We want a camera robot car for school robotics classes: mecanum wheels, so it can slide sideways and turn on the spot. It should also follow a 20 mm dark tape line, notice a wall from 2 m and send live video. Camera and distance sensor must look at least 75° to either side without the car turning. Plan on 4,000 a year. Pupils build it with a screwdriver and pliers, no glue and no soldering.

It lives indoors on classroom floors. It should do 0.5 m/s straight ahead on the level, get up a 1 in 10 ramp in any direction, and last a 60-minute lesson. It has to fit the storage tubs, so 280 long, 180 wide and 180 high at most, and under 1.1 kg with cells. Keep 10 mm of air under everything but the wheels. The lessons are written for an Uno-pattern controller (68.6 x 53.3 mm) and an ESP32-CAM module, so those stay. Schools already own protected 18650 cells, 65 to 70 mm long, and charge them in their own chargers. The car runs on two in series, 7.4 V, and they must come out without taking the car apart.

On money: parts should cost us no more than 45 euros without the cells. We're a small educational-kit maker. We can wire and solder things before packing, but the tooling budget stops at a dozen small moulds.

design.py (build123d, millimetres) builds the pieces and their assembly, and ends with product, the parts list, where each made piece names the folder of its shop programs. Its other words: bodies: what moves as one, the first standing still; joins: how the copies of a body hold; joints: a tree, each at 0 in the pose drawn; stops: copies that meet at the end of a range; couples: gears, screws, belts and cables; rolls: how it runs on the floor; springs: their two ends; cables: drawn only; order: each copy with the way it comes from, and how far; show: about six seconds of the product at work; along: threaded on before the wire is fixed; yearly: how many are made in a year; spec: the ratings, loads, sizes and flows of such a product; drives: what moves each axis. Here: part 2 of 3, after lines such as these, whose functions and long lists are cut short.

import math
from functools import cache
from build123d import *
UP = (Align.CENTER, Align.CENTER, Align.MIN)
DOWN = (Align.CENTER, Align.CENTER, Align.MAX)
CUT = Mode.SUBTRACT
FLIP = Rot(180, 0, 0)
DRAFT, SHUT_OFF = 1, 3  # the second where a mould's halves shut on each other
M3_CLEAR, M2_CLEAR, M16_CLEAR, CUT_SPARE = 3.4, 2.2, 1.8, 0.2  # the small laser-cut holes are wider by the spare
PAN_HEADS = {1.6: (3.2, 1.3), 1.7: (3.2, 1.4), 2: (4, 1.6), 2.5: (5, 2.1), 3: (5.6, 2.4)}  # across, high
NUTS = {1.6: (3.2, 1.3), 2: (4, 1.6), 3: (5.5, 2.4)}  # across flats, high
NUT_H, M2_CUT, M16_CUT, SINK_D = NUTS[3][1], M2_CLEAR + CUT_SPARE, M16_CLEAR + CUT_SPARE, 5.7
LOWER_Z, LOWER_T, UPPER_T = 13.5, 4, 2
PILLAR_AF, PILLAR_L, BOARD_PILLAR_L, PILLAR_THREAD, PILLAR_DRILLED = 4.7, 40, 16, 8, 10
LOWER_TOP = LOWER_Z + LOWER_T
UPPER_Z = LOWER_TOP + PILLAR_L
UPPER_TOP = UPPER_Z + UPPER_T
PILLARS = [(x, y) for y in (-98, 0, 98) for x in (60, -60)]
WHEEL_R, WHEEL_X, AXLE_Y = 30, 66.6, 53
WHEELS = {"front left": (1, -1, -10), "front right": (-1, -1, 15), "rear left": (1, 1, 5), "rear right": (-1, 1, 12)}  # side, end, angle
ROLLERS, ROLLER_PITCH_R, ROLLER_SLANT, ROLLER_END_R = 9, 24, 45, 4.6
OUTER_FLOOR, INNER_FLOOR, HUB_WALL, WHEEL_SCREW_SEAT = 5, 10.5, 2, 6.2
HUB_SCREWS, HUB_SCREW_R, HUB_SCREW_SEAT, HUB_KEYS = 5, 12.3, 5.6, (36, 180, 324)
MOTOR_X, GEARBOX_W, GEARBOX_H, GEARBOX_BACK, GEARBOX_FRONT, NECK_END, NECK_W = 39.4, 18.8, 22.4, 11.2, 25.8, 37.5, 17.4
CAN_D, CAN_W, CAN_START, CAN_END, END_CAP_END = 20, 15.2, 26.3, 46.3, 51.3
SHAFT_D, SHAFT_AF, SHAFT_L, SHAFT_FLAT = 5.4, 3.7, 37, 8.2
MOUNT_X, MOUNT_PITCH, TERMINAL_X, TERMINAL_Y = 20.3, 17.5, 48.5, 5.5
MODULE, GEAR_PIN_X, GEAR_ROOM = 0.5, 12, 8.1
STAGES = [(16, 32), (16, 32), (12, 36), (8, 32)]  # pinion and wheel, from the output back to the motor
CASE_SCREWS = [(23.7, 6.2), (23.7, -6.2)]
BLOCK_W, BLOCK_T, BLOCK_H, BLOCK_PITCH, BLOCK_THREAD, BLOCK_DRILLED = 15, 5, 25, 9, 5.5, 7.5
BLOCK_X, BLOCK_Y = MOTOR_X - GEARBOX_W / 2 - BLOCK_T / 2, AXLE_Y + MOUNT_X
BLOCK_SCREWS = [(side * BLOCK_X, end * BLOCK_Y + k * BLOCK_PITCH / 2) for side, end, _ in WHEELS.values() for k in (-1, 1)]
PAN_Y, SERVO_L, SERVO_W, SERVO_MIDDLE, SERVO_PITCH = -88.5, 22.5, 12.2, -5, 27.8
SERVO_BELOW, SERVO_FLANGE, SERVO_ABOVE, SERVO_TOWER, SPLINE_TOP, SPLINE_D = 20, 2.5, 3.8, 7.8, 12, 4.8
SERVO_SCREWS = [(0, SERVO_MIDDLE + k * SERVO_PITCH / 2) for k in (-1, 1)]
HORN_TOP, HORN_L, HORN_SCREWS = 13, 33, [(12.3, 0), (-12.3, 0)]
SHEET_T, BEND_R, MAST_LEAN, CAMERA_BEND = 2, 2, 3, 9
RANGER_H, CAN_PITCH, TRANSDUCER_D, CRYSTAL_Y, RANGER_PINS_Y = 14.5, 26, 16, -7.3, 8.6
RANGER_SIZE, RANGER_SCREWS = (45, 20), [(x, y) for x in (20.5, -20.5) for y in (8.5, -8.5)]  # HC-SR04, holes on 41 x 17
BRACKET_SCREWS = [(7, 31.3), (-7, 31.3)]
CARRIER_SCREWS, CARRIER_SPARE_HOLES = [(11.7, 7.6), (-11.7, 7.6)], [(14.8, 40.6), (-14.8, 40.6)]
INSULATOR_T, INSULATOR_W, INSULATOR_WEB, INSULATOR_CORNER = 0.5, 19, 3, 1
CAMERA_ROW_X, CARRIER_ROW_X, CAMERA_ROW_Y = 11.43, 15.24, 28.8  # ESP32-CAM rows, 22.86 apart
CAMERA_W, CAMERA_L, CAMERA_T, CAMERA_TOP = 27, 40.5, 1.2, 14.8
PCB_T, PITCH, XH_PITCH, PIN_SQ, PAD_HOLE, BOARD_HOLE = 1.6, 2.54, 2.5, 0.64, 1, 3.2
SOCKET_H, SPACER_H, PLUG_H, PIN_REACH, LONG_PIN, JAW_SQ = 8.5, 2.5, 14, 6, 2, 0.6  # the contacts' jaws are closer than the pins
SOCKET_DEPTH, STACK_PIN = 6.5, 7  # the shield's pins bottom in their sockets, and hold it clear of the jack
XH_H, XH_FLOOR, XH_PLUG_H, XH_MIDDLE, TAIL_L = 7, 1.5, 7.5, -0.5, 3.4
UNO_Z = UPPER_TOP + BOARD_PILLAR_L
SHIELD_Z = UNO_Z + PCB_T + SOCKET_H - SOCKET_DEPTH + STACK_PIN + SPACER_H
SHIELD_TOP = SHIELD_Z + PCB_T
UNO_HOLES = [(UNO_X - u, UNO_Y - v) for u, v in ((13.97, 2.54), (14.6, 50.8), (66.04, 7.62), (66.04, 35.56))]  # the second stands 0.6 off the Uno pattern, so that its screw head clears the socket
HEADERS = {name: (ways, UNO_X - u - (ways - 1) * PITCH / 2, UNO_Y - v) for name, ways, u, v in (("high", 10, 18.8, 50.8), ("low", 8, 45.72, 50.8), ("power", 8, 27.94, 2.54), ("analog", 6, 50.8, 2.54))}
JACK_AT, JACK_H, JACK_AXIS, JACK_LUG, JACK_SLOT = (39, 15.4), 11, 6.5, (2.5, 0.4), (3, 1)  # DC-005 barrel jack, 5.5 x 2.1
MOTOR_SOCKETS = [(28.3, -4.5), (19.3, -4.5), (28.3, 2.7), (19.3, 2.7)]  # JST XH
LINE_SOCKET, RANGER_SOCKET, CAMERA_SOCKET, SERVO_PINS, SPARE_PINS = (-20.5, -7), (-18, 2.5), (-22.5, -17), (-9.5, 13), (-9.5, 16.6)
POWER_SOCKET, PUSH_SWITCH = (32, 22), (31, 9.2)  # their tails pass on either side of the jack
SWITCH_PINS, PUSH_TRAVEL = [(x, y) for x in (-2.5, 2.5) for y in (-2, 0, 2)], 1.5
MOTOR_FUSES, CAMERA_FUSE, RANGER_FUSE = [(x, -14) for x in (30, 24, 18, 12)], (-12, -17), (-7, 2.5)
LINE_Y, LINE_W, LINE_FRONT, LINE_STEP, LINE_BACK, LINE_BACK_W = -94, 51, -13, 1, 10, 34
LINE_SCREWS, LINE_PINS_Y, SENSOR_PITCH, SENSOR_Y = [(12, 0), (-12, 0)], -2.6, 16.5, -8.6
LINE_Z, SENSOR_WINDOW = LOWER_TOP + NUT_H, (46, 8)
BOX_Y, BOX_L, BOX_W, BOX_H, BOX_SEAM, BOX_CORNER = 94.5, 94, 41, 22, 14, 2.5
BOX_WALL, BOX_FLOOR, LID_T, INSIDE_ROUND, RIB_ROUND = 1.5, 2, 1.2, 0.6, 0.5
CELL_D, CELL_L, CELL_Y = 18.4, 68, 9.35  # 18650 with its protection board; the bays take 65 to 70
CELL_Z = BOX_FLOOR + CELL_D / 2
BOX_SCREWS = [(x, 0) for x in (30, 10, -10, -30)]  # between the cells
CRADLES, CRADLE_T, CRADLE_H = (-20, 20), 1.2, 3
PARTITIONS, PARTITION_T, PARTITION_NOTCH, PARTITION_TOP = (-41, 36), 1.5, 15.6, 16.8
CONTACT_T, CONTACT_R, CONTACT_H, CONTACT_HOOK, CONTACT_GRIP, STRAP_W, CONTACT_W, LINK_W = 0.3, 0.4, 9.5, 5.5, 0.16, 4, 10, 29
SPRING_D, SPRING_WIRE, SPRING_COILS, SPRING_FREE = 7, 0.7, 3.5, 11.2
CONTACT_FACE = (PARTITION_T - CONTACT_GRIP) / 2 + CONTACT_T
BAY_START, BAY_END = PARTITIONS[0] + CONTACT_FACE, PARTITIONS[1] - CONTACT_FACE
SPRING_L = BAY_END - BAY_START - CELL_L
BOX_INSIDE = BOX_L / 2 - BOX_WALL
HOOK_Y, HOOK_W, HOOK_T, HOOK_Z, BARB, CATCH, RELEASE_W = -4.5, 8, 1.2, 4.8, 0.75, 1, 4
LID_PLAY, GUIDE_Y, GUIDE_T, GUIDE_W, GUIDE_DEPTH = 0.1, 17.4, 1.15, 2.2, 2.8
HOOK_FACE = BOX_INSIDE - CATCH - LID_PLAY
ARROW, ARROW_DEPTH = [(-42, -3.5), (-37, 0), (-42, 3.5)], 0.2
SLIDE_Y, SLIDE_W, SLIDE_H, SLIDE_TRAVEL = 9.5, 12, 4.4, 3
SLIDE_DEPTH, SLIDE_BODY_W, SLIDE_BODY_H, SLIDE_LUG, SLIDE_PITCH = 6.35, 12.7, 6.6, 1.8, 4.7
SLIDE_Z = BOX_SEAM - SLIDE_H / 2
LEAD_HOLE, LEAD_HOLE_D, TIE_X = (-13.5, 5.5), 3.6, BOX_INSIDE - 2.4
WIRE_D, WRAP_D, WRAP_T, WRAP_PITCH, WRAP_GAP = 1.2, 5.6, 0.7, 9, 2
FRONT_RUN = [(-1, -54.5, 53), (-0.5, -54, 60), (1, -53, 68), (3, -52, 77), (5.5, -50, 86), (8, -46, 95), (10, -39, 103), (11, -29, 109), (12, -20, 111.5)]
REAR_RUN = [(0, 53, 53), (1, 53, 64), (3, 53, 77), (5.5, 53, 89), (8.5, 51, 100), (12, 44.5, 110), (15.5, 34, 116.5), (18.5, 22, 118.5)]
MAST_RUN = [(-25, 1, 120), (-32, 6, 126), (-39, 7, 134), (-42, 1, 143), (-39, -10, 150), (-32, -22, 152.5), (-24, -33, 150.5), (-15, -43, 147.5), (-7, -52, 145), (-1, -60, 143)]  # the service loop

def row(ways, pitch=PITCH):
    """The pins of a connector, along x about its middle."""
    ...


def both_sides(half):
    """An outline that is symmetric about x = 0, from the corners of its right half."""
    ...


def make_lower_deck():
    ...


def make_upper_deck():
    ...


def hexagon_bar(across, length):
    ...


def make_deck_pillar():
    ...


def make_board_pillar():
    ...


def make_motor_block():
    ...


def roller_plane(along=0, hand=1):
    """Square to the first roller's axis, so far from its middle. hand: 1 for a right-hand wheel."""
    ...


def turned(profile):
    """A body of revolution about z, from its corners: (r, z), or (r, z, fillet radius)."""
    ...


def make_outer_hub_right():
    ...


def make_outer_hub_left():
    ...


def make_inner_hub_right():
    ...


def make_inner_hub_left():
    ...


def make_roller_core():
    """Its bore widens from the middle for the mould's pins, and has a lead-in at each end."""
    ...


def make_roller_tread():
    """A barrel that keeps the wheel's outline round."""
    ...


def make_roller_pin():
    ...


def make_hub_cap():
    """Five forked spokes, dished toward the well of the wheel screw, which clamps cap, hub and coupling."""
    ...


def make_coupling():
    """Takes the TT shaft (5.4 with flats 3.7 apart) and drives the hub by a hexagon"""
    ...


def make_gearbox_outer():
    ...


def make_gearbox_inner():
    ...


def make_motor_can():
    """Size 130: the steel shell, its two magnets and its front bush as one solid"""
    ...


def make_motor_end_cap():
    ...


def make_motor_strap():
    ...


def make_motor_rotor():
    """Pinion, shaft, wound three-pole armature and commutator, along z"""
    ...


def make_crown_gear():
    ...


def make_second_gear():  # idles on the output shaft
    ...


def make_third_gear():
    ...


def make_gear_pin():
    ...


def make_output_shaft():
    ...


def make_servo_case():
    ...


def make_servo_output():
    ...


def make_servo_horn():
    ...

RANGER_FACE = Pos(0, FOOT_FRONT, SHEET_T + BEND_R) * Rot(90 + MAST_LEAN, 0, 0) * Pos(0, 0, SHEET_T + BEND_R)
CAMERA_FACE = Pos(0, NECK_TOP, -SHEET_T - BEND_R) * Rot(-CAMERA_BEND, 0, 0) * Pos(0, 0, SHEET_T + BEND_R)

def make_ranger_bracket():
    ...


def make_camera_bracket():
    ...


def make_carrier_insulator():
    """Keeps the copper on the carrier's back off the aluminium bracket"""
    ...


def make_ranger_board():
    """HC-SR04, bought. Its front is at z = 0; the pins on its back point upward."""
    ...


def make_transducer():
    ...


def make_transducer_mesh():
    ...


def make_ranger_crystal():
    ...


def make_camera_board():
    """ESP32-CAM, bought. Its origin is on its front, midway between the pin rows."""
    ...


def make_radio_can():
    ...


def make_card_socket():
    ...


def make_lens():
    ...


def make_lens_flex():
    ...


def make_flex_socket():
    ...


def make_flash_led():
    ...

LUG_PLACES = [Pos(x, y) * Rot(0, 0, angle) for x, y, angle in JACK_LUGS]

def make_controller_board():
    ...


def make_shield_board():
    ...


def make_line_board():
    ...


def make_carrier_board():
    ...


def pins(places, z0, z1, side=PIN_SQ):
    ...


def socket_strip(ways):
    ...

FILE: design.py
def pin_strip(ways, reach=STACK_PIN):
    with BuildPart() as strip:
        Box(ways * PITCH, 2.5, SPACER_H, align=UP)
        add(pins(row(ways), -2.8, SPACER_H + reach))
    return strip.part


def pin_comb(tail, length):
    """The eight tinned pins of a strip."""
    with BuildPart() as comb:
        add(pins(row(8), -tail, SPACER_H + length))
        with Locations((0, 0, SPACER_H / 2)):
            Box(7 * PITCH, 0.3, 0.3)
    return comb.part


def make_carrier_pins():
    return pin_comb(3.2, PIN_REACH + LONG_PIN)


def make_camera_pins():
    """The camera module's strips come soldered in."""
    with BuildPart() as comb:
        add(pin_comb(2.8, PIN_REACH))
        with Locations([(x, y, -CAMERA_T) for x, y in row(8)]):
            Cone(0.45, 0.95, 1.3, align=DOWN)
    return comb.part


def make_mast_pin_spacer():
    with BuildPart() as spacer:
        Box(8 * PITCH, 2.5, SPACER_H, align=UP)
        add(make_carrier_pins(), mode=CUT)
    return spacer.part


def strip_plug(ways, male=False):
    with BuildPart() as plug:
        Box(ways * PITCH, 2.5, PLUG_H, align=UP)
        with Locations([(x, -1.25, 5) for x, _ in row(ways)]):  # latch windows
            Box(1.4, 0.7, 2.4, mode=CUT)
        if male:
            add(pins(row(ways), -PIN_REACH, 0))
        else:
            add(pins(row(ways), 0, PIN_REACH + 0.5, JAW_SQ), mode=CUT)
    return plug.part


def xh_plug(ways):
    """JST XH housing, where it sits in its socket. Two ribs key it."""
    width = (ways - 1) * XH_PITCH
    with BuildPart() as plug:
        with Locations((0, XH_MIDDLE, XH_FLOOR)):
            Box(width + 3.3, 4.15, XH_PLUG_H, align=UP)
        with Locations((0, XH_MIDDLE, XH_FLOOR + XH_PLUG_H)):
            Box(width + 4.8, 4.15, 0.9, align=DOWN)
        with Locations([(k * width / 2, XH_MIDDLE + 2.4, 3.4) for k in (-1, 1)]):
            Box(1, 0.7, 4, align=UP)
        add(pins(row(ways, XH_PITCH), XH_FLOOR, XH_H - 0.5, JAW_SQ), mode=CUT)
    return plug.part


def xh_socket(ways, tails=True):
    width = (ways - 1) * XH_PITCH
    with BuildPart() as socket:
        with Locations((0, XH_MIDDLE)):
            Box(width + 4.9, 5.75, XH_H, align=UP)
        with Locations((0, XH_MIDDLE, XH_FLOOR)):
            Box(width + 3.3, 4.15, XH_H, align=UP, mode=CUT)
        with Locations([(k * width / 2, XH_MIDDLE + 2.5, 3.3) for k in (-1, 1)]):
            Box(1.2, 1, XH_H, align=UP, mode=CUT)
        add(pins(row(ways, XH_PITCH), -TAIL_L if tails else 0, XH_H - 1))
    return socket.part


SIDE_ENTRY = Pos(0, 2.2, 3.375) * Rot(0, 0, 180) * Rot(90, 0, 0)  # an XH socket laid on its side, its mouth to +y


def make_side_socket():
    with BuildPart() as socket:
        add(SIDE_ENTRY * xh_socket(5, False))
        add(pins(row(5, XH_PITCH), -2.6, 3.7))
        with Locations([(x, 1.1, 3.38) for x, _ in row(5, XH_PITCH)]):
            Box(PIN_SQ, 2.4, PIN_SQ)
    return socket.part


def make_barrel_jack():
    with BuildPart() as jack:
        with Locations((-1.75, 0)):
            Box(3.5, 9, JACK_H, align=UP)
        with BuildSketch(Plane.YZ):
            with Locations((0, JACK_AXIS)):
                Circle(4.2)
            Rectangle(8.4, JACK_AXIS, align=(Align.CENTER, Align.MIN))
        extrude(amount=-14.2)
        with Locations(Plane.YZ * Pos(0, JACK_AXIS)):
            Cylinder(2.75, 10, align=DOWN, mode=CUT)
        with Locations(Plane.YZ * Pos(0, JACK_AXIS, -1.5)):
            Cylinder(1.05, 9, align=DOWN)
        with Locations(LUG_PLACES[2]):
            Box(3, 1.2, 4, align=UP)
        with Locations(LUG_PLACES):
            Box(*JACK_LUG, TAIL_L, align=DOWN)
    return jack.part


def make_barrel_plug():
    with BuildPart() as plug:
        add(turned([(1.03, -9.5), (2.75, -9.5), (2.75, 0), (4.2, 0), (5, 1.5), (5, 19), (4.6, 21), (3, 32), (0, 32), (0, -0.5), (1.03, -0.5)]))
        with Locations([(0, y, z) for z in (22, 25, 28) for y in (-4, 4)]):  # slots of the strain relief
            Box(12, 6, 1.2, mode=CUT)
        with Locations([(x, 0, 7 + 1.4 * k) for k in range(6) for x in (-5, 5)]):  # grip
            Box(1, 8, 0.7, mode=CUT)
    return plug.part


def make_push_switch():
    with BuildPart() as body:
        Box(7, 7, 7, align=UP)
        add(pins(SWITCH_PINS, -TAIL_L, 0))
        with Locations((0, 0, 3 - PUSH_TRAVEL)):
            Box(5.1, 5.1, 3 + PUSH_TRAVEL, align=UP, mode=CUT)
        with Locations((0, 0, 6)):
            Box(4.1, 3.7, 1, align=UP, mode=CUT)
    return body.part


def make_push_button():
    with BuildPart() as button:
        with Locations((0, 0, 3)):
            Box(5, 5, 3, align=UP)
            Box(4, 3.6, 6.6, align=UP)
            Box(3, 2, 9.4, align=UP)
    return button.part


def make_fuse():
    """Resettable, size 1812"""
    with BuildPart() as fuse:
        Box(4.5, 3.2, 0.8, align=UP)
    return fuse.part


def make_slide_switch():
    """Its origin is in the middle of its bezel's back; the bezel fills the notch in the box."""
    with BuildPart() as body:
        with Locations((-SLIDE_DEPTH / 2, 0, 0)):
            Box(SLIDE_DEPTH, SLIDE_BODY_W, SLIDE_BODY_H)
        with Locations((0.4, 0, 0)):
            Box(0.8, SLIDE_W - 0.1, SLIDE_H - 0.1)
        with Locations((-2, 0, 0)):
            Box(2.1, 6 + SLIDE_TRAVEL, 3.7, mode=CUT)
        Box(2.2, 3 + SLIDE_TRAVEL, 3.1, mode=CUT)
        with Locations([(-SLIDE_DEPTH - SLIDE_LUG / 2, y, 0) for y, _ in row(3, SLIDE_PITCH)]):
            Box(SLIDE_LUG, 1.9, 0.8)
    return body.part


def make_slide_knob():
    with BuildPart() as knob:
        with Locations((-2, 0, 0)):
            Box(2, 6, 3.6)
        with Locations((0.7, 0, 0)):
            Box(3.4, 3, 3)
    return knob.part


# ---------------------------------------------------------------- battery box

def box_shell(wall, z):
    """The box or lid from the seam to the height z, so far inside its outer faces."""
    with BuildPart() as shell:
        with BuildSketch(Plane.XY.offset(BOX_SEAM)):
            RectangleRounded(BOX_L - 2 * wall, BOX_W - 2 * wall, BOX_CORNER - wall)
        extrude(amount=z - BOX_SEAM, taper=DRAFT)
        fillet(shell.edges().group_by(Axis.Z)[0 if z < BOX_SEAM else -1], INSIDE_ROUND if wall else 1)
    return shell.part


def round_roots(builder, crest):
    """Rounds the roots of the ribs just added, up to their crest at that height."""
    fillet([edge for edge in builder.edges(Select.NEW) if abs(edge.center().Z - crest) > 0.01], RIB_ROUND)


def box_pins():
    """What the mould's pins leave in the floor: countersunk screw holes, a window under each catch, and at the right end
    the opening through which a screwdriver's tip presses the lid's hook back"""
    with BuildPart() as holes:
        with Locations(BOX_SCREWS):
            Cylinder(M3_CLEAR / 2, BOX_FLOOR - (SINK_D - M3_CLEAR) / 2, align=UP)
        with BuildSketch():
            with Locations([(k * (BOX_INSIDE - 1.3), HOOK_Y) for k in (-1, 1)]):
                Rectangle(2.9, HOOK_W + 1.6)
            with Locations((-BOX_L / 2, HOOK_Y)):
                Rectangle(4 * BOX_WALL, RELEASE_W)
        extrude(amount=HOOK_Z, taper=SHUT_OFF)
    return holes.part


def switch_notch():
    """The notch in the rim for the slide switch's bezel. It reaches past the wall, as the mould's steel does."""
    with BuildPart() as notch:
        with BuildSketch(Plane.XY.offset(BOX_SEAM - SLIDE_H)):
            with Locations((BOX_L / 2, SLIDE_Y)):
                Rectangle(4 * BOX_WALL, SLIDE_W + 0.1)
        extrude(amount=SLIDE_H, taper=-SHUT_OFF)
    return notch.part


def lead_hole():
    return Solid.make_cylinder(LEAD_HOLE_D / 2, 30, Plane((BOX_INSIDE - 0.6, *LEAD_HOLE), z_dir=(1, 0, 0)))


def make_battery_box():
    with BuildPart() as box:
        add(box_shell(0, 0))
        add(box_shell(BOX_WALL, BOX_FLOOR), mode=CUT)
        with BuildSketch(Plane.XY.offset(BOX_FLOOR)):  # walls that carry the contacts
            with Locations([(x, 0) for x in PARTITIONS]):
                Rectangle(PARTITION_T + 0.22, BOX_W - 2)
        extrude(amount=BOX_SEAM - BOX_FLOOR, taper=0.55)
        round_roots(box, BOX_SEAM)
        for x in PARTITIONS:
            with BuildSketch(Plane.YZ.offset(x)):  # their crests guide the lid
                Polygon(*both_sides([(BOX_W / 2 - BOX_WALL - LID_PLAY, BOX_SEAM), (BOX_W / 2 - BOX_WALL - 0.6, PARTITION_TOP)]), align=None)
                with Locations([(y, PARTITION_NOTCH) for y in ((0,) if x < 0 else (CELL_Y, -CELL_Y))]):
                    Rectangle(STRAP_W + 0.3, 2, align=(Align.CENTER, Align.MIN), mode=CUT)
            extrude(amount=PARTITION_T / 2 - 0.01, both=True)
        with BuildSketch(Plane.XY.offset(BOX_FLOOR)):  # cradles
            with Locations([(x, 0) for x in CRADLES]):
                Rectangle(CRADLE_T, BOX_W - 2)
        extrude(amount=CRADLE_H, taper=DRAFT)
        round_roots(box, BOX_FLOOR + CRADLE_H)
        with BuildSketch(Plane.YZ):
            with Locations([(y, CELL_Z - 0.05) for y in (CELL_Y, -CELL_Y)]):
                Circle(CELL_D / 2)
            with Locations((0, BOX_FLOOR)):
                Rectangle(BOX_W, BOX_H, align=(Align.CENTER, Align.MIN), mode=Mode.INTERSECT)
        extrude(amount=CRADLES[1] + 2 * CRADLE_T, both=True, mode=CUT)
        with BuildSketch(Plane.XY.offset(BOX_FLOOR)):  # bed and back stop of the switch
            with Locations([((PARTITIONS[1] + BOX_INSIDE) / 2 + 0.3, SLIDE_Y + y) for y in (-5, 5)]):
                Rectangle(BOX_INSIDE - PARTITIONS[1], 1.3)
        extrude(amount=SLIDE_Z - BOX_FLOOR - 1, taper=0.55)
        round_roots(box, SLIDE_Z - 1)
        with BuildSketch(Plane.XY.offset(SLIDE_Z - SLIDE_BODY_H / 2)):
            with Locations((BOX_INSIDE - 0.045, SLIDE_Y)):
                Rectangle(SLIDE_DEPTH + 0.15, SLIDE_BODY_W + 0.2, align=(Align.MAX, Align.CENTER))
        extrude(amount=SLIDE_BODY_H, taper=-0.6, mode=CUT)
        add(switch_notch(), mode=CUT)
        with BuildSketch(Plane.XZ.offset(-HOOK_Y)):  # square catches for the lid
            for k in (-1, 1):
                Polygon(*[(k * x, z) for x, z in ((BOX_INSIDE - CATCH, HOOK_Z), (BOX_INSIDE + 0.3, HOOK_Z), (BOX_INSIDE + 0.3, HOOK_Z + 4), (BOX_INSIDE - CATCH + 0.02, HOOK_Z + 1.2))][::k], align=None)
        extrude(amount=HOOK_W / 2, both=True)
        add(box_pins(), mode=CUT)
        with Locations([(x, y, BOX_FLOOR) for x, y in BOX_SCREWS]):
            Cone(M3_CLEAR / 2, SINK_D / 2, (SINK_D - M3_CLEAR) / 2, align=DOWN, mode=CUT)
        add(lead_hole(), mode=CUT)
    return box.part


def lid_blades(profile, y, width):
    """A blade that hangs from the lid at each of its ends, drafted on both sides, from its corners: (x, z), or (x, z, fillet radius)."""
    top = BOX_H - LID_T / 2
    with BuildPart() as blades:
        with BuildSketch(Plane.XZ.offset(-y)) as section:
            Polygon(*[corner[:2] for corner in profile], align=None)
            for x, z, radius in (corner for corner in profile if len(corner) == 3):
                fillet(section.vertices().sort_by_distance((x, z))[0], radius)
            mirror(about=Plane.YZ)
        extrude(amount=width, both=True)
        with BuildSketch(Plane.XY.offset(top)):
            with Locations((0, y)):
                Rectangle(BOX_L, width)
        extrude(amount=-top, taper=0.6, mode=Mode.INTERSECT)
    return blades.part


def make_battery_lid():
    back, face, edge, top, seat = HOOK_FACE - HOOK_T, HOOK_FACE, BOX_INSIDE - LID_PLAY, BOX_H - LID_T / 2, HOOK_Z - LID_PLAY
    root = [(BOX_INSIDE + 0.3, BOX_SEAM), (BOX_INSIDE + 0.3, top)]
    hook = [(back + 0.2, seat - 2.4), (face - 0.1, seat - 2.4), (face + BARB, seat - 0.6), (face + BARB, seat), (face, seat), (face, BOX_SEAM, RIB_ROUND), *root, (back - 0.1, top)]
    guide = [(BOX_INSIDE - GUIDE_W + 0.2, BOX_SEAM - GUIDE_DEPTH), (edge - 0.7, BOX_SEAM - GUIDE_DEPTH), (edge - 0.04, BOX_SEAM - GUIDE_DEPTH + 1), (edge, BOX_SEAM), *root, (BOX_INSIDE - GUIDE_W, top)]
    with BuildPart() as lid:
        add(box_shell(0, BOX_H))
        add(box_shell(BOX_WALL, BOX_H - LID_T), mode=CUT)
        hooks = lid_blades(hook, HOOK_Y, HOOK_W)  # square hooks: no pull frees them, only a tool at the end with the arrow
        add(hooks & box_shell(0, BOX_H))
        round_roots(lid, BOX_SEAM)
        add(hooks)
        for y in (GUIDE_Y, -GUIDE_Y):  # guides inside the box's end walls, so that the lid can't slide off a catch
            add(lid_blades(guide, y, GUIDE_T))
        with BuildSketch(Plane.XY.offset(BOX_H)):
            Polygon(*ARROW, align=None)
        extrude(amount=-ARROW_DEPTH, taper=10, mode=CUT)
        with BuildSketch(Plane.XY.offset(top)):  # ribs that keep the contacts down on their walls
            with Locations([(x, 0) for x in PARTITIONS]):
                Rectangle(1.05, LINK_W)
        extrude(amount=PARTITION_TOP + 0.3 - top, taper=0.6)
        round_roots(lid, PARTITION_TOP + 0.3)
    return lid.part


def contact_clip(width):
    """A leaf that grips a partition by a strap; the leaf is on +x, and z = 0 is under the strap"""
    gap = CONTACT_FACE - CONTACT_T
    with BuildPart() as clip:
        with BuildSketch(Plane.XZ):
            with Locations((0, CONTACT_T)):
                RectangleRounded(2 * CONTACT_FACE, 3 * CONTACT_H, CONTACT_R + CONTACT_T, align=(Align.CENTER, Align.MAX))
            RectangleRounded(2 * gap, 4 * CONTACT_H, CONTACT_R, align=(Align.CENTER, Align.MAX), mode=CUT)
            with Locations((0, -CONTACT_HOOK)):
                Rectangle(4, 4 * CONTACT_H, align=(Align.CENTER, Align.MAX), mode=CUT)
        extrude(amount=STRAP_W / 2, both=True)
        with BuildSketch(Plane.YZ.offset(gap)):
            with Locations((0, -1)):
                RectangleRounded(width, CONTACT_H - 1, 1, align=(Align.CENTER, Align.MAX))
        extrude(amount=CONTACT_T)
    return clip.part


def make_cell_contact():
    return contact_clip(CONTACT_W)


def make_link_contact():
    return contact_clip(LINK_W)


def make_cell_spring():
    r = SPRING_D / 2
    return turned([(r - SPRING_WIRE, 0), (r, 0), (r, SPRING_L), (r - SPRING_WIRE, SPRING_L)])


def make_cell():
    r = CELL_D / 2
    return turned([(0, 0), (r - 0.4, 0), (r, 0.5), (r, CELL_L - 1.7), (r - 0.4, CELL_L - 1.2), (3.3, CELL_L - 1.2), (3.3, CELL_L), (0, CELL_L)])


# ---------------------------------------------------------------- screws, nuts and wraps, bought

@cache
def pan_screw(d, length, tapping=False):
    across, high = (1.9 * d, 0.83 * d) if tapping else PAN_HEADS[d]
    tip = (0.1 * d, 0.8 * d) if tapping else (0.38 * d, 0.12 * d)
    with BuildPart() as screw:
        with BuildSketch(Plane.XZ):
            with BuildLine():
                Polyline((0.28 * across, high), (0, high), (0, -length), (tip[0], -length), (d / 2, tip[1] - length), (d / 2, 0), (across / 2, 0), (across / 2, 0.42 * high))
                TangentArc((across / 2, 0.42 * high), (0.28 * across, high), tangent=(0, 1))
            make_face()
        revolve(axis=Axis.Z)
        with BuildSketch(Plane.XY.offset(high)):
            Rectangle(0.52 * across, 0.13 * across)
            Rectangle(0.13 * across, 0.52 * across)
        extrude(amount=-0.6 * high, mode=CUT)
    return screw.part


def make_box_screw():
    with BuildPart() as screw:
        add(turned([(0, 0), (SINK_D / 2 - 0.1, 0), (SINK_D / 2 - 0.1, -0.1), (1.5, 1.5 - SINK_D / 2), (1.5, -9.7), (1.2, -10), (0, -10)]))
        with BuildSketch():
            Rectangle(2.8, 0.7)
            Rectangle(0.7, 2.8)
        extrude(amount=-1.1, mode=CUT)
    return screw.part


def make_lead_tie():
    """Grips the twin lead inside the box's wall, so that a pull doesn't reach the solder"""
    with BuildPart() as tie:
        with BuildSketch(Plane.YZ):
            SlotOverall(5, 3.5)
            SlotOverall(3, 1.5, mode=CUT)
        extrude(amount=1.25, both=True)
        with Locations((0, 0, 1.2)):
            Box(4.4, 3.2, 3.2, align=UP)
        with Locations((0, 0, 1.75)):  # the way for its tail through the head
            Box(2.8, 1.6, 3, align=UP, mode=CUT)
    return tie.part


@cache
def nut(d):
    with BuildPart() as body:
        add(hexagon_bar(*NUTS[d]))
        Cylinder(d / 2, NUTS[d][1], align=UP, mode=CUT)
    return body.part


def beside(line, t, r, angle):
    """The point that lies r from a bundle's middle line, at an angle round it."""
    along = line.tangent_at(t)
    across = (Vector(1, 0, 0) - along * along.X).normalized()
    return line.position_at(t) + across * r * math.cos(math.radians(angle)) + along.cross(across) * r * math.sin(math.radians(angle))


def spiral_wrap(run):
    line = Edge.make_spline([Vector(p) for p in run])
    width, turns = (WRAP_PITCH - WRAP_GAP) / line.length, (line.length - WRAP_PITCH + WRAP_GAP) / WRAP_PITCH
    steps = [k / round(10 * turns) for k in range(round(10 * turns) + 1)]
    corners = [(0, WRAP_D / 2), (width, WRAP_D / 2), (width, WRAP_D / 2 - WRAP_T), (0, WRAP_D / 2 - WRAP_T)]
    rails = [Edge.make_spline([beside(line, s * (1 - width) + lead, r, 360 * turns * s) for s in steps], parameters=steps) for lead, r in corners]
    count = math.ceil(turns)
    coils = [[rail.trim(k / count, (k + 1) / count) for rail in rails] for k in range(count)]
    sides = [Face.make_surface_from_curves(a, b) for coil in coils for a, b in zip(coil, coil[1:] + coil[:1])]
    ends = [Face.make_surface_from_curves(Edge.make_line(rails[0] @ t, rails[1] @ t), Edge.make_line(rails[3] @ t, rails[2] @ t)) for t in (0, 1)]
    return Solid(Shell(sides + ends)).fix()


# ---------------------------------------------------------------- places

MOTORS = [Plane((side * MOTOR_X, end * AXLE_Y, WHEEL_R), x_dir=(0, end, 0), z_dir=(side, 0, 0)).location for side, end, _ in WHEELS.values()]
ANGLES = [angle for _, _, angle in WHEELS.values()]
HANDS = [-side * end for side, end, _ in WHEELS.values()]  # the top rollers form an X
HUBS = [motor * Pos(0, 0, WHEEL_X - MOTOR_X) * Rot(0, 0, angle) for motor, angle in zip(MOTORS, ANGLES)]
ROLLER_PLACES = [hub * Rot(0, 0, 360 / ROLLERS * k) * roller_plane(0, hand).location for hub, hand in zip(HUBS, HANDS) for k in range(ROLLERS)]
RATIOS = [-wheel / pinion for pinion, wheel in STAGES]
GEAR_AXES = [Pos(GEAR_PIN_X, 0, 0), Pos(), Pos(GEAR_PIN_X, 0, 0), Rot(0, 90, 0)]  # third, second and crown gear, rotor
SERVO = Pos(0, PAN_Y, UPPER_Z)
MAST = SERVO * Pos(0, 0, HORN_TOP)
PLATE = MAST * RANGER_FACE
RANGER = PLATE * Pos(0, RANGER_H, -SHEET_T)
NECK = PLATE * Pos(0, 0, -SHEET_T)
INSULATOR = NECK * CAMERA_FACE
CARRIER = INSULATOR * Pos(0, 0, INSULATOR_T)
CAMERA = CARRIER * Pos(0, CAMERA_ROW_Y, PCB_T + SOCKET_H + SPACER_H + CAMERA_T)
UPRIGHT = Rot(0, 0, 90)
MAST_STRIPS = [base * Pos(side * x, y, z) * UPRIGHT * FLIP for base, x, y, z in ((CARRIER, CARRIER_ROW_X, CAMERA_ROW_Y, 0), (CAMERA, CAMERA_ROW_X, 0, -CAMERA_T)) for side in (1, -1)]
CAMERA_PLUGS = [MAST_STRIPS[0] * Pos(-2 * PITCH, 0, SPACER_H + LONG_PIN), MAST_STRIPS[1] * Pos(3 * PITCH, 0, SPACER_H + LONG_PIN)]  # serial pair, supply pair
RANGER_PLUG = RANGER * Pos(0, RANGER_PINS_Y + PITCH / 2, -PCB_T - 3.6) * Rot(-90, 0, 0)
LINE = Pos(0, LINE_Y, LINE_Z)
LINE_PLUG = LINE * Pos(0, LINE_PINS_Y, PCB_T) * SIDE_ENTRY
BOX = Pos(0, BOX_Y, UPPER_TOP)
SLIDE = BOX * Pos(BOX_INSIDE - 0.05, SLIDE_Y, SLIDE_Z)
CELL_AXES = [BOX * Pos(BAY_START, CELL_Y, CELL_Z) * Rot(0, 90, 0), BOX * Pos(BAY_END, -CELL_Y, CELL_Z) * Rot(0, -90, 0)]
CONTACT_Z = PARTITION_NOTCH + CONTACT_R
BARREL_PLUG = Pos(*JACK_AT, UNO_Z + PCB_T + JACK_AXIS) * Rot(0, 90, 0)


def on_shield(at, z=0):
    return Pos(*at, SHIELD_TOP + z)


def headers(ways, z):
    return [Pos(x, y, z) for count, x, y in HEADERS.values() if count == ways]


def gear_places(stage):
    return [motor * GEAR_AXES[stage] * Rot(0, 0, angle * math.prod(RATIOS[:stage + 1])) for motor, angle in zip(MOTORS, ANGLES)]


def copies(places, piece):
    return [place * piece for place in places]


def spots(base, points, z=0, turn=Pos()):
    return [base * Pos(x, y, z) * turn for x, y in points]


def of_hand(hand):
    return [hub for hub, its in zip(HUBS, HANDS) if its == hand]


MOUNTS = [(MOUNT_X, k * MOUNT_PITCH / 2) for k in (-1, 1)]
ORIGIN = Pos()

if __name__ == "__main__":
    assembly = Compound(children=[
        Pos(0, 0, LOWER_Z) * make_lower_deck(),  # Lower deck-1
        Pos(0, 0, UPPER_Z) * make_upper_deck(),  # Upper deck-1
        *copies(spots(ORIGIN, PILLARS, LOWER_TOP), make_deck_pillar()),  # Deck pillar
        *copies(spots(ORIGIN, PILLARS, LOWER_Z, FLIP) + spots(ORIGIN, PILLARS, UPPER_TOP), pan_screw(3, 8)),  # Deck screw
        *copies([Pos(side * BLOCK_X, end * BLOCK_Y, LOWER_TOP) for side, end, _ in WHEELS.values()], make_motor_block()),  # Motor block
        *copies(spots(ORIGIN, BLOCK_SCREWS, LOWER_Z, FLIP), pan_screw(3, 8)),  # Block screw
        *copies([p for m in MOTORS for p in spots(m, MOUNTS, GEARBOX_W / 2)], pan_screw(3, 30)),  # Motor screw
        *copies([p for m in MOTORS for p in spots(m, MOUNTS, -GEARBOX_W / 2 - BLOCK_T, FLIP)], nut(3)),  # Motor nut
        *copies(MOTORS, make_gearbox_outer()),  # Gearbox outer
        *copies(MOTORS, make_gearbox_inner()),  # Gearbox inner
        *copies([p for m in MOTORS for p in spots(m, CASE_SCREWS, GEARBOX_W / 2 - 1.7)], pan_screw(1.7, 13, True)),  # Gearbox screw
        *copies(MOTORS, make_motor_can()),  # Motor can
        *copies(MOTORS, make_motor_end_cap()),  # Motor end cap
        *copies(MOTORS, make_motor_strap()),  # Motor strap
        *copies([m * GEAR_AXES[0] for m in MOTORS], make_gear_pin()),  # Gear pin
        *copies(gear_places(3), make_motor_rotor()),  # Motor rotor
        *copies(gear_places(2), make_crown_gear()),  # Crown gear
        *copies(gear_places(1), make_second_gear()),  # Second gear
        *copies(gear_places(0), make_third_gear()),  # Third gear
        *copies([m * Rot(0, 0, angle) for m, angle in zip(MOTORS, ANGLES)], make_output_shaft()),  # Output shaft
        *copies(HUBS, make_coupling()),  # Coupling
        *copies(of_hand(1), make_outer_hub_right()),  # Outer hub right
        *copies(of_hand(-1), make_outer_hub_left()),  # Outer hub left
        *copies([hub * FLIP for hub in of_hand(1)], make_inner_hub_right()),  # Inner hub right
        *copies([hub * FLIP for hub in of_hand(-1)], make_inner_hub_left()),  # Inner hub left
        *copies([hub * FLIP * p * Pos(0, 0, HUB_SCREW_SEAT) for hub in HUBS for p in PolarLocations(HUB_SCREW_R, HUB_SCREWS)], pan_screw(2, 8, True)),  # Hub screw
        *copies(ROLLER_PLACES, make_roller_pin()),  # Roller pin
        *copies(ROLLER_PLACES, make_roller_core()),  # Roller core
        *copies(ROLLER_PLACES, make_roller_tread()),  # Roller tread
        *copies([hub * Pos(0, 0, WHEEL_SCREW_SEAT) for hub in HUBS], pan_screw(2.5, 20)),  # Wheel screw
        *copies(HUBS, make_hub_cap()),  # Hub cap
        LINE * make_line_board(),  # Line board-1
        *copies(spots(LINE, LINE_SCREWS, LOWER_Z - LINE_Z, FLIP), pan_screw(3, 16)),  # Line screw
        *copies(spots(LINE, LINE_SCREWS, -NUT_H) + spots(LINE, LINE_SCREWS, PCB_T), nut(3)),  # Line nut
        LINE * Pos(0, LINE_PINS_Y, PCB_T) * make_side_socket(),  # Side socket-1
        *copies([LINE_PLUG, on_shield(LINE_SOCKET)], xh_plug(5)),  # Ribbon plug
        SERVO * make_servo_case(),  # Servo case-1
        SERVO * make_servo_output(),  # Servo output-1
        SERVO * make_servo_horn(),  # Servo horn-1
        *copies(spots(SERVO, SERVO_SCREWS, UPPER_T), pan_screw(2, 10)),  # Servo screw
        *copies(spots(SERVO, SERVO_SCREWS, -SERVO_FLANGE, FLIP), nut(2)),  # Servo nut
        MAST * Pos(0, 0, SHEET_T) * pan_screw(2, 6),  # Spline screw-1
        *copies(spots(MAST, HORN_SCREWS, SHEET_T), pan_screw(1.7, 6, True)),  # Horn screw
        MAST * make_ranger_bracket(),  # Ranger bracket-1
        NECK * make_camera_bracket(),  # Camera bracket-1
        *copies(spots(PLATE, BRACKET_SCREWS) + spots(CARRIER, CARRIER_SCREWS, PCB_T), pan_screw(2, 10)),  # Mast screw
        *copies(spots(NECK, BRACKET_SCREWS, -SHEET_T, FLIP) + spots(INSULATOR, CARRIER_SCREWS, -SHEET_T, FLIP), nut(2)),  # Mast nut
        RANGER * make_ranger_board(),  # Ranger board-1
        *copies(spots(RANGER, row(2, CAN_PITCH)), make_transducer()),  # Transducer
        *copies(spots(RANGER, row(2, CAN_PITCH)), make_transducer_mesh()),  # Transducer mesh
        RANGER * Pos(0, CRYSTAL_Y) * make_ranger_crystal(),  # Ranger crystal-1
        *copies(spots(RANGER, RANGER_SCREWS, SHEET_T), pan_screw(1.6, 8)),  # Ranger screw
        *copies(spots(RANGER, RANGER_SCREWS, -PCB_T, FLIP), nut(1.6)),  # Ranger nut

        INSULATOR * make_carrier_insulator(),  # Carrier insulator-1
        CARRIER * make_carrier_board(),  # Carrier board-1
        *copies(spots(CARRIER, [(CAMERA_ROW_X, CAMERA_ROW_Y), (-CAMERA_ROW_X, CAMERA_ROW_Y)], PCB_T, UPRIGHT), socket_strip(8)),  # Carrier socket
        *copies(MAST_STRIPS[:2], make_carrier_pins()),  # Carrier pins
        *copies(MAST_STRIPS[:2], make_mast_pin_spacer()),  # Carrier pin spacer
        CAMERA * make_camera_board(),  # Camera board-1
        *copies(MAST_STRIPS[2:], make_camera_pins()),  # Camera pins
        *copies(MAST_STRIPS[2:], make_mast_pin_spacer()),  # Camera pin spacer
        CAMERA * Pos(0, 0, -CAMERA_T) * make_radio_can(),  # Radio can-1
        CAMERA * Pos(0, 7.3) * make_card_socket(),  # Card socket-1
        CAMERA * Pos(0, 5.4, 1.8) * make_lens(),  # Lens-1
        CAMERA * make_lens_flex(),  # Lens flex-1
        CAMERA * Pos(0, -11.2) * make_flex_socket(),  # Flex socket-1
        CAMERA * Pos(11.2, -14.4) * make_flash_led(),  # Flash LED-1
        *copies(CAMERA_PLUGS, strip_plug(2)),  # Camera plug
        RANGER_PLUG * strip_plug(4),  # Ranger plug-1
        *copies(spots(ORIGIN, UNO_HOLES, UPPER_TOP), make_board_pillar()),  # Board pillar
        *copies(spots(ORIGIN, UNO_HOLES, UPPER_Z, FLIP) + spots(ORIGIN, UNO_HOLES, UNO_Z + PCB_T), pan_screw(3, 8)),  # Board screw
        Pos(0, 0, UNO_Z) * make_controller_board(),  # Controller board-1
        *copies(headers(10, UNO_Z + PCB_T), socket_strip(10)),  # Socket strip ten
        *copies(headers(8, UNO_Z + PCB_T), socket_strip(8)),  # Socket strip eight
        *copies(headers(6, UNO_Z + PCB_T), socket_strip(6)),  # Socket strip six
        Pos(*JACK_AT, UNO_Z + PCB_T) * make_barrel_jack(),  # Barrel jack-1
        BARREL_PLUG * make_barrel_plug(),  # Barrel plug-1
        Pos(0, 0, SHIELD_Z) * make_shield_board(),  # Shield board-1
        *copies([p * FLIP for p in headers(10, SHIELD_Z)], pin_strip(10)),  # Pin strip ten
        *copies([p * FLIP for p in headers(8, SHIELD_Z)], pin_strip(8)),  # Pin strip eight
        *copies([p * FLIP for p in headers(6, SHIELD_Z)], pin_strip(6)),  # Pin strip six
        *copies(map(on_shield, [*MOTOR_SOCKETS, POWER_SOCKET]), xh_socket(2)),  # Motor socket
        *copies(map(on_shield, MOTOR_SOCKETS), xh_plug(2)),  # Motor plug
        on_shield(LINE_SOCKET) * xh_socket(5),  # Ribbon socket-1
        on_shield(RANGER_SOCKET) * xh_socket(4),  # Ranger socket-1
        on_shield(RANGER_SOCKET) * xh_plug(4),  # Ranger lead plug-1
        on_shield(CAMERA_SOCKET) * socket_strip(4),  # Camera socket-1
        on_shield(CAMERA_SOCKET, SOCKET_H) * strip_plug(4, True),  # Camera lead plug-1
        *copies(map(on_shield, (SERVO_PINS, SPARE_PINS)), pin_strip(3, PIN_REACH)),  # Servo pins
        on_shield(SERVO_PINS, SPACER_H) * strip_plug(3),  # Servo plug-1
        on_shield(PUSH_SWITCH) * make_push_switch(),  # Push switch-1
        on_shield(PUSH_SWITCH) * make_push_button(),  # Push button-1
        *copies(map(on_shield, MOTOR_FUSES), make_fuse()),  # Motor fuse
        on_shield(CAMERA_FUSE) * make_fuse(),  # Camera fuse-1
        on_shield(RANGER_FUSE) * make_fuse(),  # Ranger fuse-1
        BOX * make_battery_box(),  # Battery box-1
        BOX * make_battery_lid(),  # Battery lid-1
        *copies(spots(BOX, BOX_SCREWS, BOX_FLOOR), make_box_screw()),  # Box screw
        *copies(spots(BOX, BOX_SCREWS, -UPPER_T, FLIP), nut(3)),  # Box nut
        BOX * Pos(PARTITIONS[0], 0, CONTACT_Z) * make_link_contact(),  # Link contact-1
        *copies(spots(BOX, [(PARTITIONS[1], CELL_Y), (PARTITIONS[1], -CELL_Y)], CONTACT_Z, Rot(0, 0, 180)), make_cell_contact()),  # Cell contact
        *copies(CELL_AXES, make_cell_spring()),  # Cell spring
        *copies([axis * Pos(0, 0, SPRING_L) for axis in CELL_AXES], make_cell()),  # Cell
        SLIDE * make_slide_switch(),  # Slide switch-1
        SLIDE * Pos(0, SLIDE_TRAVEL / 2, 0) * make_slide_knob(),  # Slide knob-1
        BOX * Pos(TIE_X, *LEAD_HOLE) * make_lead_tie(),  # Lead tie-1
        spiral_wrap(FRONT_RUN),  # Front wrap-1
        spiral_wrap(REAR_RUN),  # Rear wrap-1
        spiral_wrap(MAST_RUN),  # Mast wrap-1
    ])


# ---------------------------------------------------------------- product

def named(piece, first=1, count=1):
    return [f"{piece}-{k}" for k in range(first, first + count)]


def share(piece, wheel, count):
    """The copies of a piece that belong to one wheel."""
    return named(piece, wheel * count + 1, count)


def hub_name(half, wheel):
    return f"{half} hub {'right' if HANDS[wheel] > 0 else 'left'}-{HANDS[:wheel + 1].count(HANDS[wheel])}"


def point(place, x=0, y=0, z=0):
    return [round(v, 3) for v in (place * Pos(x, y, z)).position]


def way(place, z=1):
    return [round(v * z, 5) for v in Plane(place).z_dir]


def made(folder, material, finish, **more):
    return {"folder": folder, "material": material, "finish": finish, **more}


def bought(name, finish, material, grams, **more):
    return {"bought": name, "finish": finish, "material": material, "grams": grams, **more}


def female(d, pitch, start, end, x=0, y=0):
    return {"male": False, "d": d, "pitch": pitch, "from": [x, y, start], "to": [x, y, end]}


YELLOW, GEARBOX_YELLOW, BLACK, WHITE = "#f6c21c plastic", "#e9d02a plastic", "black plastic", "white plastic"
GEARMOTOR = "TT DC motor with 1:48 gearbox, 5 V 200 rpm, 1.2 A stalled"
MG90S = "MG90S metal-gear micro servo 5 V, 180 degrees"
HCSR04 = "HC-SR04 ultrasonic ranger module 5 V 15 mA"
ESP32 = "ESP32-CAM module with OV2640 camera 5 V 310 mA"
PUSH, SLIDER, STRIP = "latching push switch 7 x 7 DPDT 30 V 0.1 A", "slide switch SPDT 28 V 6 A, 12.7 x 6.6", "pin strip 1 x 8, 2.54 mm, long pins"

pieces = {
    "Lower deck": made("lower_deck", "acrylic", BLACK),
    "Upper deck": made("upper_deck", "PC", BLACK),
    "Deck pillar": bought("hexagon standoff M3 x 40, female both ends", "brass", "brass", 5.4, threads=[female(3, 0.5, 0, PILLAR_THREAD), female(3, 0.5, PILLAR_L, PILLAR_L - PILLAR_THREAD)]),
    "Board pillar": bought("hexagon standoff M3 x 16, tapped through", "brass", "brass", 1.8, threads=[female(3, 0.5, 0, BOARD_PILLAR_L)]),
    "Motor block": made("motor_block", "aluminium 6061-T6", "aluminium", threads=[female(3, 0.5, 0, BLOCK_THREAD, 0, k * BLOCK_PITCH / 2) for k in (-1, 1)]),
    **{f"{half} hub {hand}": made(f"{half.lower()}_hub_{hand}", "ABS", YELLOW) for half in ("Outer", "Inner") for hand in ("right", "left")},
    "Roller core": made("roller_core", "PP", BLACK),
    "Roller tread": made("roller_tread", "TPE", "black rubber"),
    "Roller pin": made("roller_pin", "stainless steel 304", "stainless steel"),
    "Hub cap": made("hub_cap", "ABS", BLACK),
    "Coupling": made("coupling", "acetal (POM)", "light grey plastic"),
    "Ranger bracket": made("ranger_bracket", "aluminium 5052-H32", "black paint"),
    "Camera bracket": made("camera_bracket", "aluminium 5052-H32", "black paint"),
    "Carrier insulator": made("carrier_insulator", "PET", BLACK),
    **{f"{name} board": made(f"{name.lower()}_board", "FR4", BLACK) for name in ("Controller", "Shield", "Line", "Carrier")},
    "Battery box": made("battery_box", "ABS", BLACK),
    "Battery lid": made("battery_lid", "ABS", BLACK),
    "Cell contact": made("cell_contact", "brass C260", "nickel", flexible=True),
    "Link contact": made("link_contact", "brass C260", "nickel", flexible=True),
    "Cell spring": made("cell_spring", "spring steel", "nickel"),
    "Gearbox outer": bought(GEARMOTOR, GEARBOX_YELLOW, "ABS", 3.6),
    "Gearbox inner": bought(GEARMOTOR, GEARBOX_YELLOW, "ABS", 3.6),
    "Gearbox screw": bought(GEARMOTOR, "zinc steel", "steel", 0.3),
    "Motor can": bought(GEARMOTOR, "zinc steel", "steel", 10),
    "Motor end cap": bought(GEARMOTOR, BLACK, "PA6", 1.2),
    "Motor strap": bought(GEARMOTOR, "#d5dae0 plastic", "PVC", 0.5),
    "Motor rotor": bought(GEARMOTOR, "steel", "steel", 6),
    "Gear pin": bought(GEARMOTOR, "steel", "steel", 0.4),
    **{name: bought(GEARMOTOR, WHITE, "acetal (POM)", 0.7) for name in ("Crown gear", "Second gear", "Third gear")},
    "Output shaft": bought(GEARMOTOR, WHITE, "acetal (POM)", 1.8, threads=[female(2.5, 0.45, SHAFT_L / 2, SHAFT_L / 2 - 7.5)]),  # sold with a plain bore, in which the wheel screw forms this thread and locks
    "Servo case": bought(MG90S, "#35282c plastic", "PC", 11.5),
    "Servo output": bought(MG90S, "steel", "brass", 1.9, threads=[female(2, 0.4, SPLINE_TOP, SPLINE_TOP - 5)]),
    "Servo horn": bought("two-armed servo horn, 20-tooth spline", "#dcdde0 plastic", "PA6", 0.4),
    "Ranger board": bought(HCSR04, "#14508c plastic", "FR4", 4),
    "Transducer": bought(HCSR04, "aluminium", "aluminium", 1.9),
    "Transducer mesh": bought(HCSR04, "dark grey paint", "steel", 0.1),
    "Ranger crystal": bought(HCSR04, "nickel", "steel", 0.5),
    "Camera board": bought(ESP32, BLACK, "FR4", 3.5),
    "Camera pins": bought(ESP32, "tin", "brass", 0.3),
    "Camera pin spacer": bought(ESP32, BLACK, "PBT-GF30", 0.2),
    "Radio can": bought(ESP32, "nickel", "steel", 2.5),
    "Card socket": bought(ESP32, "stainless steel", "steel", 0.6),
    "Lens": bought(ESP32, BLACK, "PC", 0.5),
    "Lens flex": bought(ESP32, "#c8641e plastic", "PET", 0.05),
    "Flex socket": bought(ESP32, WHITE, "PA6", 0.2),
    "Flash LED": bought(ESP32, "#f6f2b4 plastic", "PC", 0.05),
    "Carrier pins": bought(STRIP, "tin", "brass", 0.3),
    "Carrier pin spacer": bought(STRIP, BLACK, "PBT-GF30", 0.2),
    **{name: bought(f"socket strip 1 x {n}, 2.54 mm", BLACK, "PBT-GF30", 0.1 * n) for name, n in (("Socket strip ten", 10), ("Socket strip eight", 8), ("Socket strip six", 6), ("Carrier socket", 8), ("Camera socket", 4))},
    **{name: bought(f"pin header 1 x {n}, 2.54 mm, pins {reach} mm, 3 A", BLACK, "PBT-GF30", 0.06 * n)
       for name, n, reach in (("Pin strip ten", 10, STACK_PIN), ("Pin strip eight", 8, STACK_PIN), ("Pin strip six", 6, STACK_PIN), ("Servo pins", 3, PIN_REACH))},
    **{name: bought(f"crimp plug 1 x {n}, 2.54 mm, {kind}", BLACK, "PA6", 0.15 * n) for name, n, kind in (("Camera plug", 2, "female"), ("Servo plug", 3, "female"), ("Ranger plug", 4, "female"), ("Camera lead plug", 4, "male"))},
    **{name: bought(f"JST XH socket {kind} 3 A", WHITE, "PA6", grams) for name, kind, grams in (("Motor socket", "B2B", 0.3), ("Ranger socket", "B4B", 0.5), ("Ribbon socket", "B5B", 0.6), ("Side socket", "S5B", 0.7))},
    **{name: bought(f"JST XHP-{n} plug 3 A", WHITE, "PA6", 0.12 * n) for name, n in (("Motor plug", 2), ("Ranger lead plug", 4), ("Ribbon plug", 5))},
    "Barrel jack": bought("DC-005 barrel jack 5.5 x 2.1 for boards 5 A", BLACK, "PBT-GF30", 1.5),
    "Barrel plug": bought("moulded DC barrel plug 5.5 x 2.1 5 A", BLACK, "PVC", 4),
    "Push switch": bought(PUSH, "#d8d8d8 plastic", "PA6", 0.5),
    "Push button": bought(PUSH, "#28aae6 plastic", "acetal (POM)", 0.1),
    "Slide switch": bought(SLIDER, BLACK, "PA6", 0.8),
    "Slide knob": bought(SLIDER, BLACK, "acetal (POM)", 0.1),
    **{f"{name} fuse": bought(f"resettable fuse 1812, {rating}", "#2f5d3a plastic", "FR4", 0.03)
       for name, rating in (("Motor", "holds 0.5 A, trips at 1 A, 15 V"), ("Camera", "holds 0.5 A, trips at 1 A, 15 V"), ("Ranger", "holds 0.2 A, trips at 0.4 A, 30 V"))},
    "Cell": bought("18650 Li-ion cell 3.7 V 2600 mAh with protection circuit and thermal cut-out", "#2f6fc0 plastic", "steel", 46),
    "Box screw": bought("countersunk cross-head screw M3 x 10, ISO 7046", "zinc steel", "steel", 0.6, threads=[{"male": True, "d": 3, "pitch": 0.5, "from": [0, 0, -1.65], "to": [0, 0, -10]}]),
    "Lead tie": bought("cable tie 2.5 mm, cut short", BLACK, "PA6", 0.1, flexible=True),
    **{f"{name} wrap": bought(f"spiral cable wrap for 4 mm bundles, {name.lower()} length", BLACK, "LDPE", 0.8, flexible=True) for name in ("Front", "Rear", "Mast")},
    **{name: {"bought": size} for size, names in {
        "ISO7045 M3x8": ("Deck screw", "Block screw", "Board screw"), "ISO7045 M3x30": ("Motor screw",), "ISO7045 M3x16": ("Line screw",), "ISO7045 M2.5x20": ("Wheel screw",),
        "ISO7045 M2x10": ("Servo screw", "Mast screw"), "ISO7045 M2x6": ("Spline screw",), "ISO7045 M1.6x8": ("Ranger screw",),
        "TAPPING 2x8": ("Hub screw",), "TAPPING 1.7x6": ("Horn screw",),
        "ISO4032 M3": ("Motor nut", "Line nut", "Box nut"), "ISO4032 M2": ("Servo nut", "Mast nut"), "ISO4032 M1.6": ("Ranger nut",)}.items() for name in names},
}

RANGER_PARTS = ["Ranger board-1", *named("Transducer", 1, 2), *named("Transducer mesh", 1, 2), "Ranger crystal-1"]
CAMERA_PARTS = ["Camera board-1", *named("Camera pins", 1, 2), *named("Camera pin spacer", 1, 2), "Radio can-1", "Card socket-1", "Lens-1", "Lens flex-1", "Flex socket-1", "Flash LED-1"]
STACK = [(f"Socket strip {name}", f"Pin strip {name}") for name in ("ten-1", "eight-1", "eight-2", "six-1")]
ON_SHIELD = [*named("Motor socket", 1, 5), "Ribbon socket-1", "Ranger socket-1", "Camera socket-1", *named("Servo pins", 1, 2), *named("Motor fuse", 1, 4), "Camera fuse-1", "Ranger fuse-1"]
SHIELD_PLUGS = [*zip(named("Motor plug", 1, 4), named("Motor socket", 1, 4)), ("Ribbon plug-2", "Ribbon socket-1"), ("Ranger lead plug-1", "Ranger socket-1"), ("Camera lead plug-1", "Camera socket-1"), ("Servo plug-1", "Servo pins-1")]
TRAIN = [("third gear", "Third gear"), ("second gear", "Second gear"), ("crown gear", "Crown gear"), ("rotor", "Motor rotor")]

bodies = {
    "chassis": ["Lower deck-1"],
    "mast": ["Servo output-1", "Servo horn-1", "Spline screw-1", *named("Horn screw", 1, 2), "Ranger bracket-1", "Camera bracket-1", *named("Mast screw", 1, 4), *named("Mast nut", 1, 4),
             *RANGER_PARTS, *named("Ranger screw", 1, 4), *named("Ranger nut", 1, 4), "Carrier insulator-1", "Carrier board-1", *named("Carrier socket", 1, 2), *named("Carrier pins", 1, 2),
             *named("Carrier pin spacer", 1, 2), *CAMERA_PARTS, *named("Camera plug", 1, 2), "Ranger plug-1"],
    "push button": ["Push button-1"],
    "slide knob": ["Slide knob-1"],
}
joints = [
    {"name": "pan", "type": "hinge", "on": "chassis", "moves": "mast", "at": point(SERVO, z=SERVO_TOWER - 1), "axis": [0, 0, 1], "range": [-90, 90]},
    {"name": "drive switch", "type": "slide", "on": "chassis", "moves": "push button", "at": point(on_shield(PUSH_SWITCH, 5)), "axis": [0, 0, -1], "range": [0, PUSH_TRAVEL], "holds_by": ["Push switch-1", "Push button-1"]},
    {"name": "battery switch", "type": "slide", "on": "chassis", "moves": "slide knob", "at": point(SLIDE, -2), "axis": [0, -1, 0], "range": [0, SLIDE_TRAVEL], "holds_by": ["Slide switch-1", "Slide knob-1"]},
]
drives = [{"joint": "pan", "by": ["Servo case-1", "Servo output-1"], "rated": 0.06, "peak": 0.18, "speed": 545, "brake": False}]
joins = [
    *([socket, "Controller board-1", "solder"] for socket in [*(s for s, _ in STACK), "Barrel jack-1"]),
    *([part, "Shield board-1", "solder"] for part in [*(p for _, p in STACK), *ON_SHIELD, "Push switch-1"]),
    *([part, "Carrier board-1", "solder"] for part in [*named("Carrier socket", 1, 2), *named("Carrier pins", 1, 2)]),
    ["Side socket-1", "Line board-1", "solder"],
    # Plugs and pin strips are pushed in by hand and held by their sprung contacts
    *([plug, socket, "press"] for plug, socket in [*STACK, *SHIELD_PLUGS, ("Ribbon plug-1", "Side socket-1"), ("Barrel plug-1", "Barrel jack-1"), ("Ranger plug-1", "Ranger board-1")]),
    *([f"{plug}-{k}", f"{socket}-{k}", "press"] for k in (1, 2) for plug, socket in (("Camera pins", "Carrier socket"), ("Camera plug", "Carrier pins"))),
    *([clip, "Battery box-1", "clamp"] for clip in ["Link contact-1", *named("Cell contact", 1, 2)]),
    ["Cell spring-1", "Link contact-1", "solder"], ["Cell spring-2", "Cell contact-2", "solder"],
    ["Battery lid-1", "Battery box-1", "snap"],
]
couples = []
for n, name in enumerate(WHEELS):
    wheel = f"{name} wheel"
    bodies[wheel] = [f"Output shaft-{n + 1}", f"Coupling-{n + 1}", hub_name("Outer", n), hub_name("Inner", n), *share("Hub screw", n, HUB_SCREWS), *share("Roller pin", n, ROLLERS), f"Wheel screw-{n + 1}", f"Hub cap-{n + 1}"]
    joints.append({"name": wheel, "type": "hinge", "on": "chassis", "moves": wheel, "at": point(MOTORS[n]), "axis": [1, 0, 0]})
    drives.append({"joint": wheel, "by": [f"Motor can-{n + 1}", f"Motor rotor-{n + 1}"], "rated": 0.03, "peak": 0.08, "speed": 1200, "brake": False})
    before, meshes_with = wheel, f"Output shaft-{n + 1}"
    for stage, (part, piece) in enumerate(TRAIN):
        body, place = f"{name} {part}", MOTORS[n] * GEAR_AXES[stage]
        bodies[body] = [f"{piece}-{n + 1}"]
        joints.append({"name": body, "type": "hinge", "on": "chassis", "moves": body, "at": point(place, z=CAN_START if part == "rotor" else 0), "axis": way(place, WHEELS[name][0])})
        couples.append({"follows": body, "drive": before, "ratio": RATIOS[stage], "between": [f"{piece}-{n + 1}", meshes_with], "unit": True})
        before, meshes_with = body, f"{piece}-{n + 1}"
    for k in range(ROLLERS):
        body, copy = f"{name} roller {k + 1}", n * ROLLERS + k
        bodies[body] = [f"Roller core-{copy + 1}", f"Roller tread-{copy + 1}"]
        joints.append({"name": body, "type": "hinge", "on": wheel, "moves": body, "at": point(ROLLER_PLACES[copy]), "axis": way(ROLLER_PLACES[copy])})
        joins.append([*bodies[body][::-1], "overmould"])


def put(names, source=None, travel=20):
    names = [names] if isinstance(names, str) else list(names)
    return {"put": names, "from": source, "travel": travel} if source else {"put": names}


def group(name, *steps):
    return {"group": name, "steps": list(steps)}


ABOVE, BELOW, BEHIND, LEFT = [0, 0, 1], [0, 0, -1], [0, 1, 0], [1, 0, 0]
order = []
for n, name in enumerate(WHEELS):
    out, back = way(MOTORS[n]), way(MOTORS[n], -1)
    unit = [f"{piece}-{n + 1}" for piece in ("Gearbox outer", "Gearbox inner", "Motor can", "Motor end cap", "Motor strap", "Gear pin", "Output shaft", *(p for _, p in TRAIN))]
    order.append(group(f"{name} drive", put(unit + share("Gearbox screw", n, 2)), put(f"Motor block-{n + 1}", back), put(share("Motor screw", n, 2), out, 35), put(share("Motor nut", n, 2), back)))
    rollers = range(n * ROLLERS + 1, (n + 1) * ROLLERS + 1)
    order += [group(f"roller {k}", put(f"Roller core-{k}"), *(put(f"Roller {part}-{k}", way(ROLLER_PLACES[k - 1]), 32) for part in ("tread", "pin"))) for k in rollers]
    order.append(group(f"{name} hub", put(hub_name("Outer", n)), put([f"@roller {k}" for k in rollers], back, 35), put(hub_name("Inner", n), back, 30), put(share("Hub screw", n, HUB_SCREWS), back)))
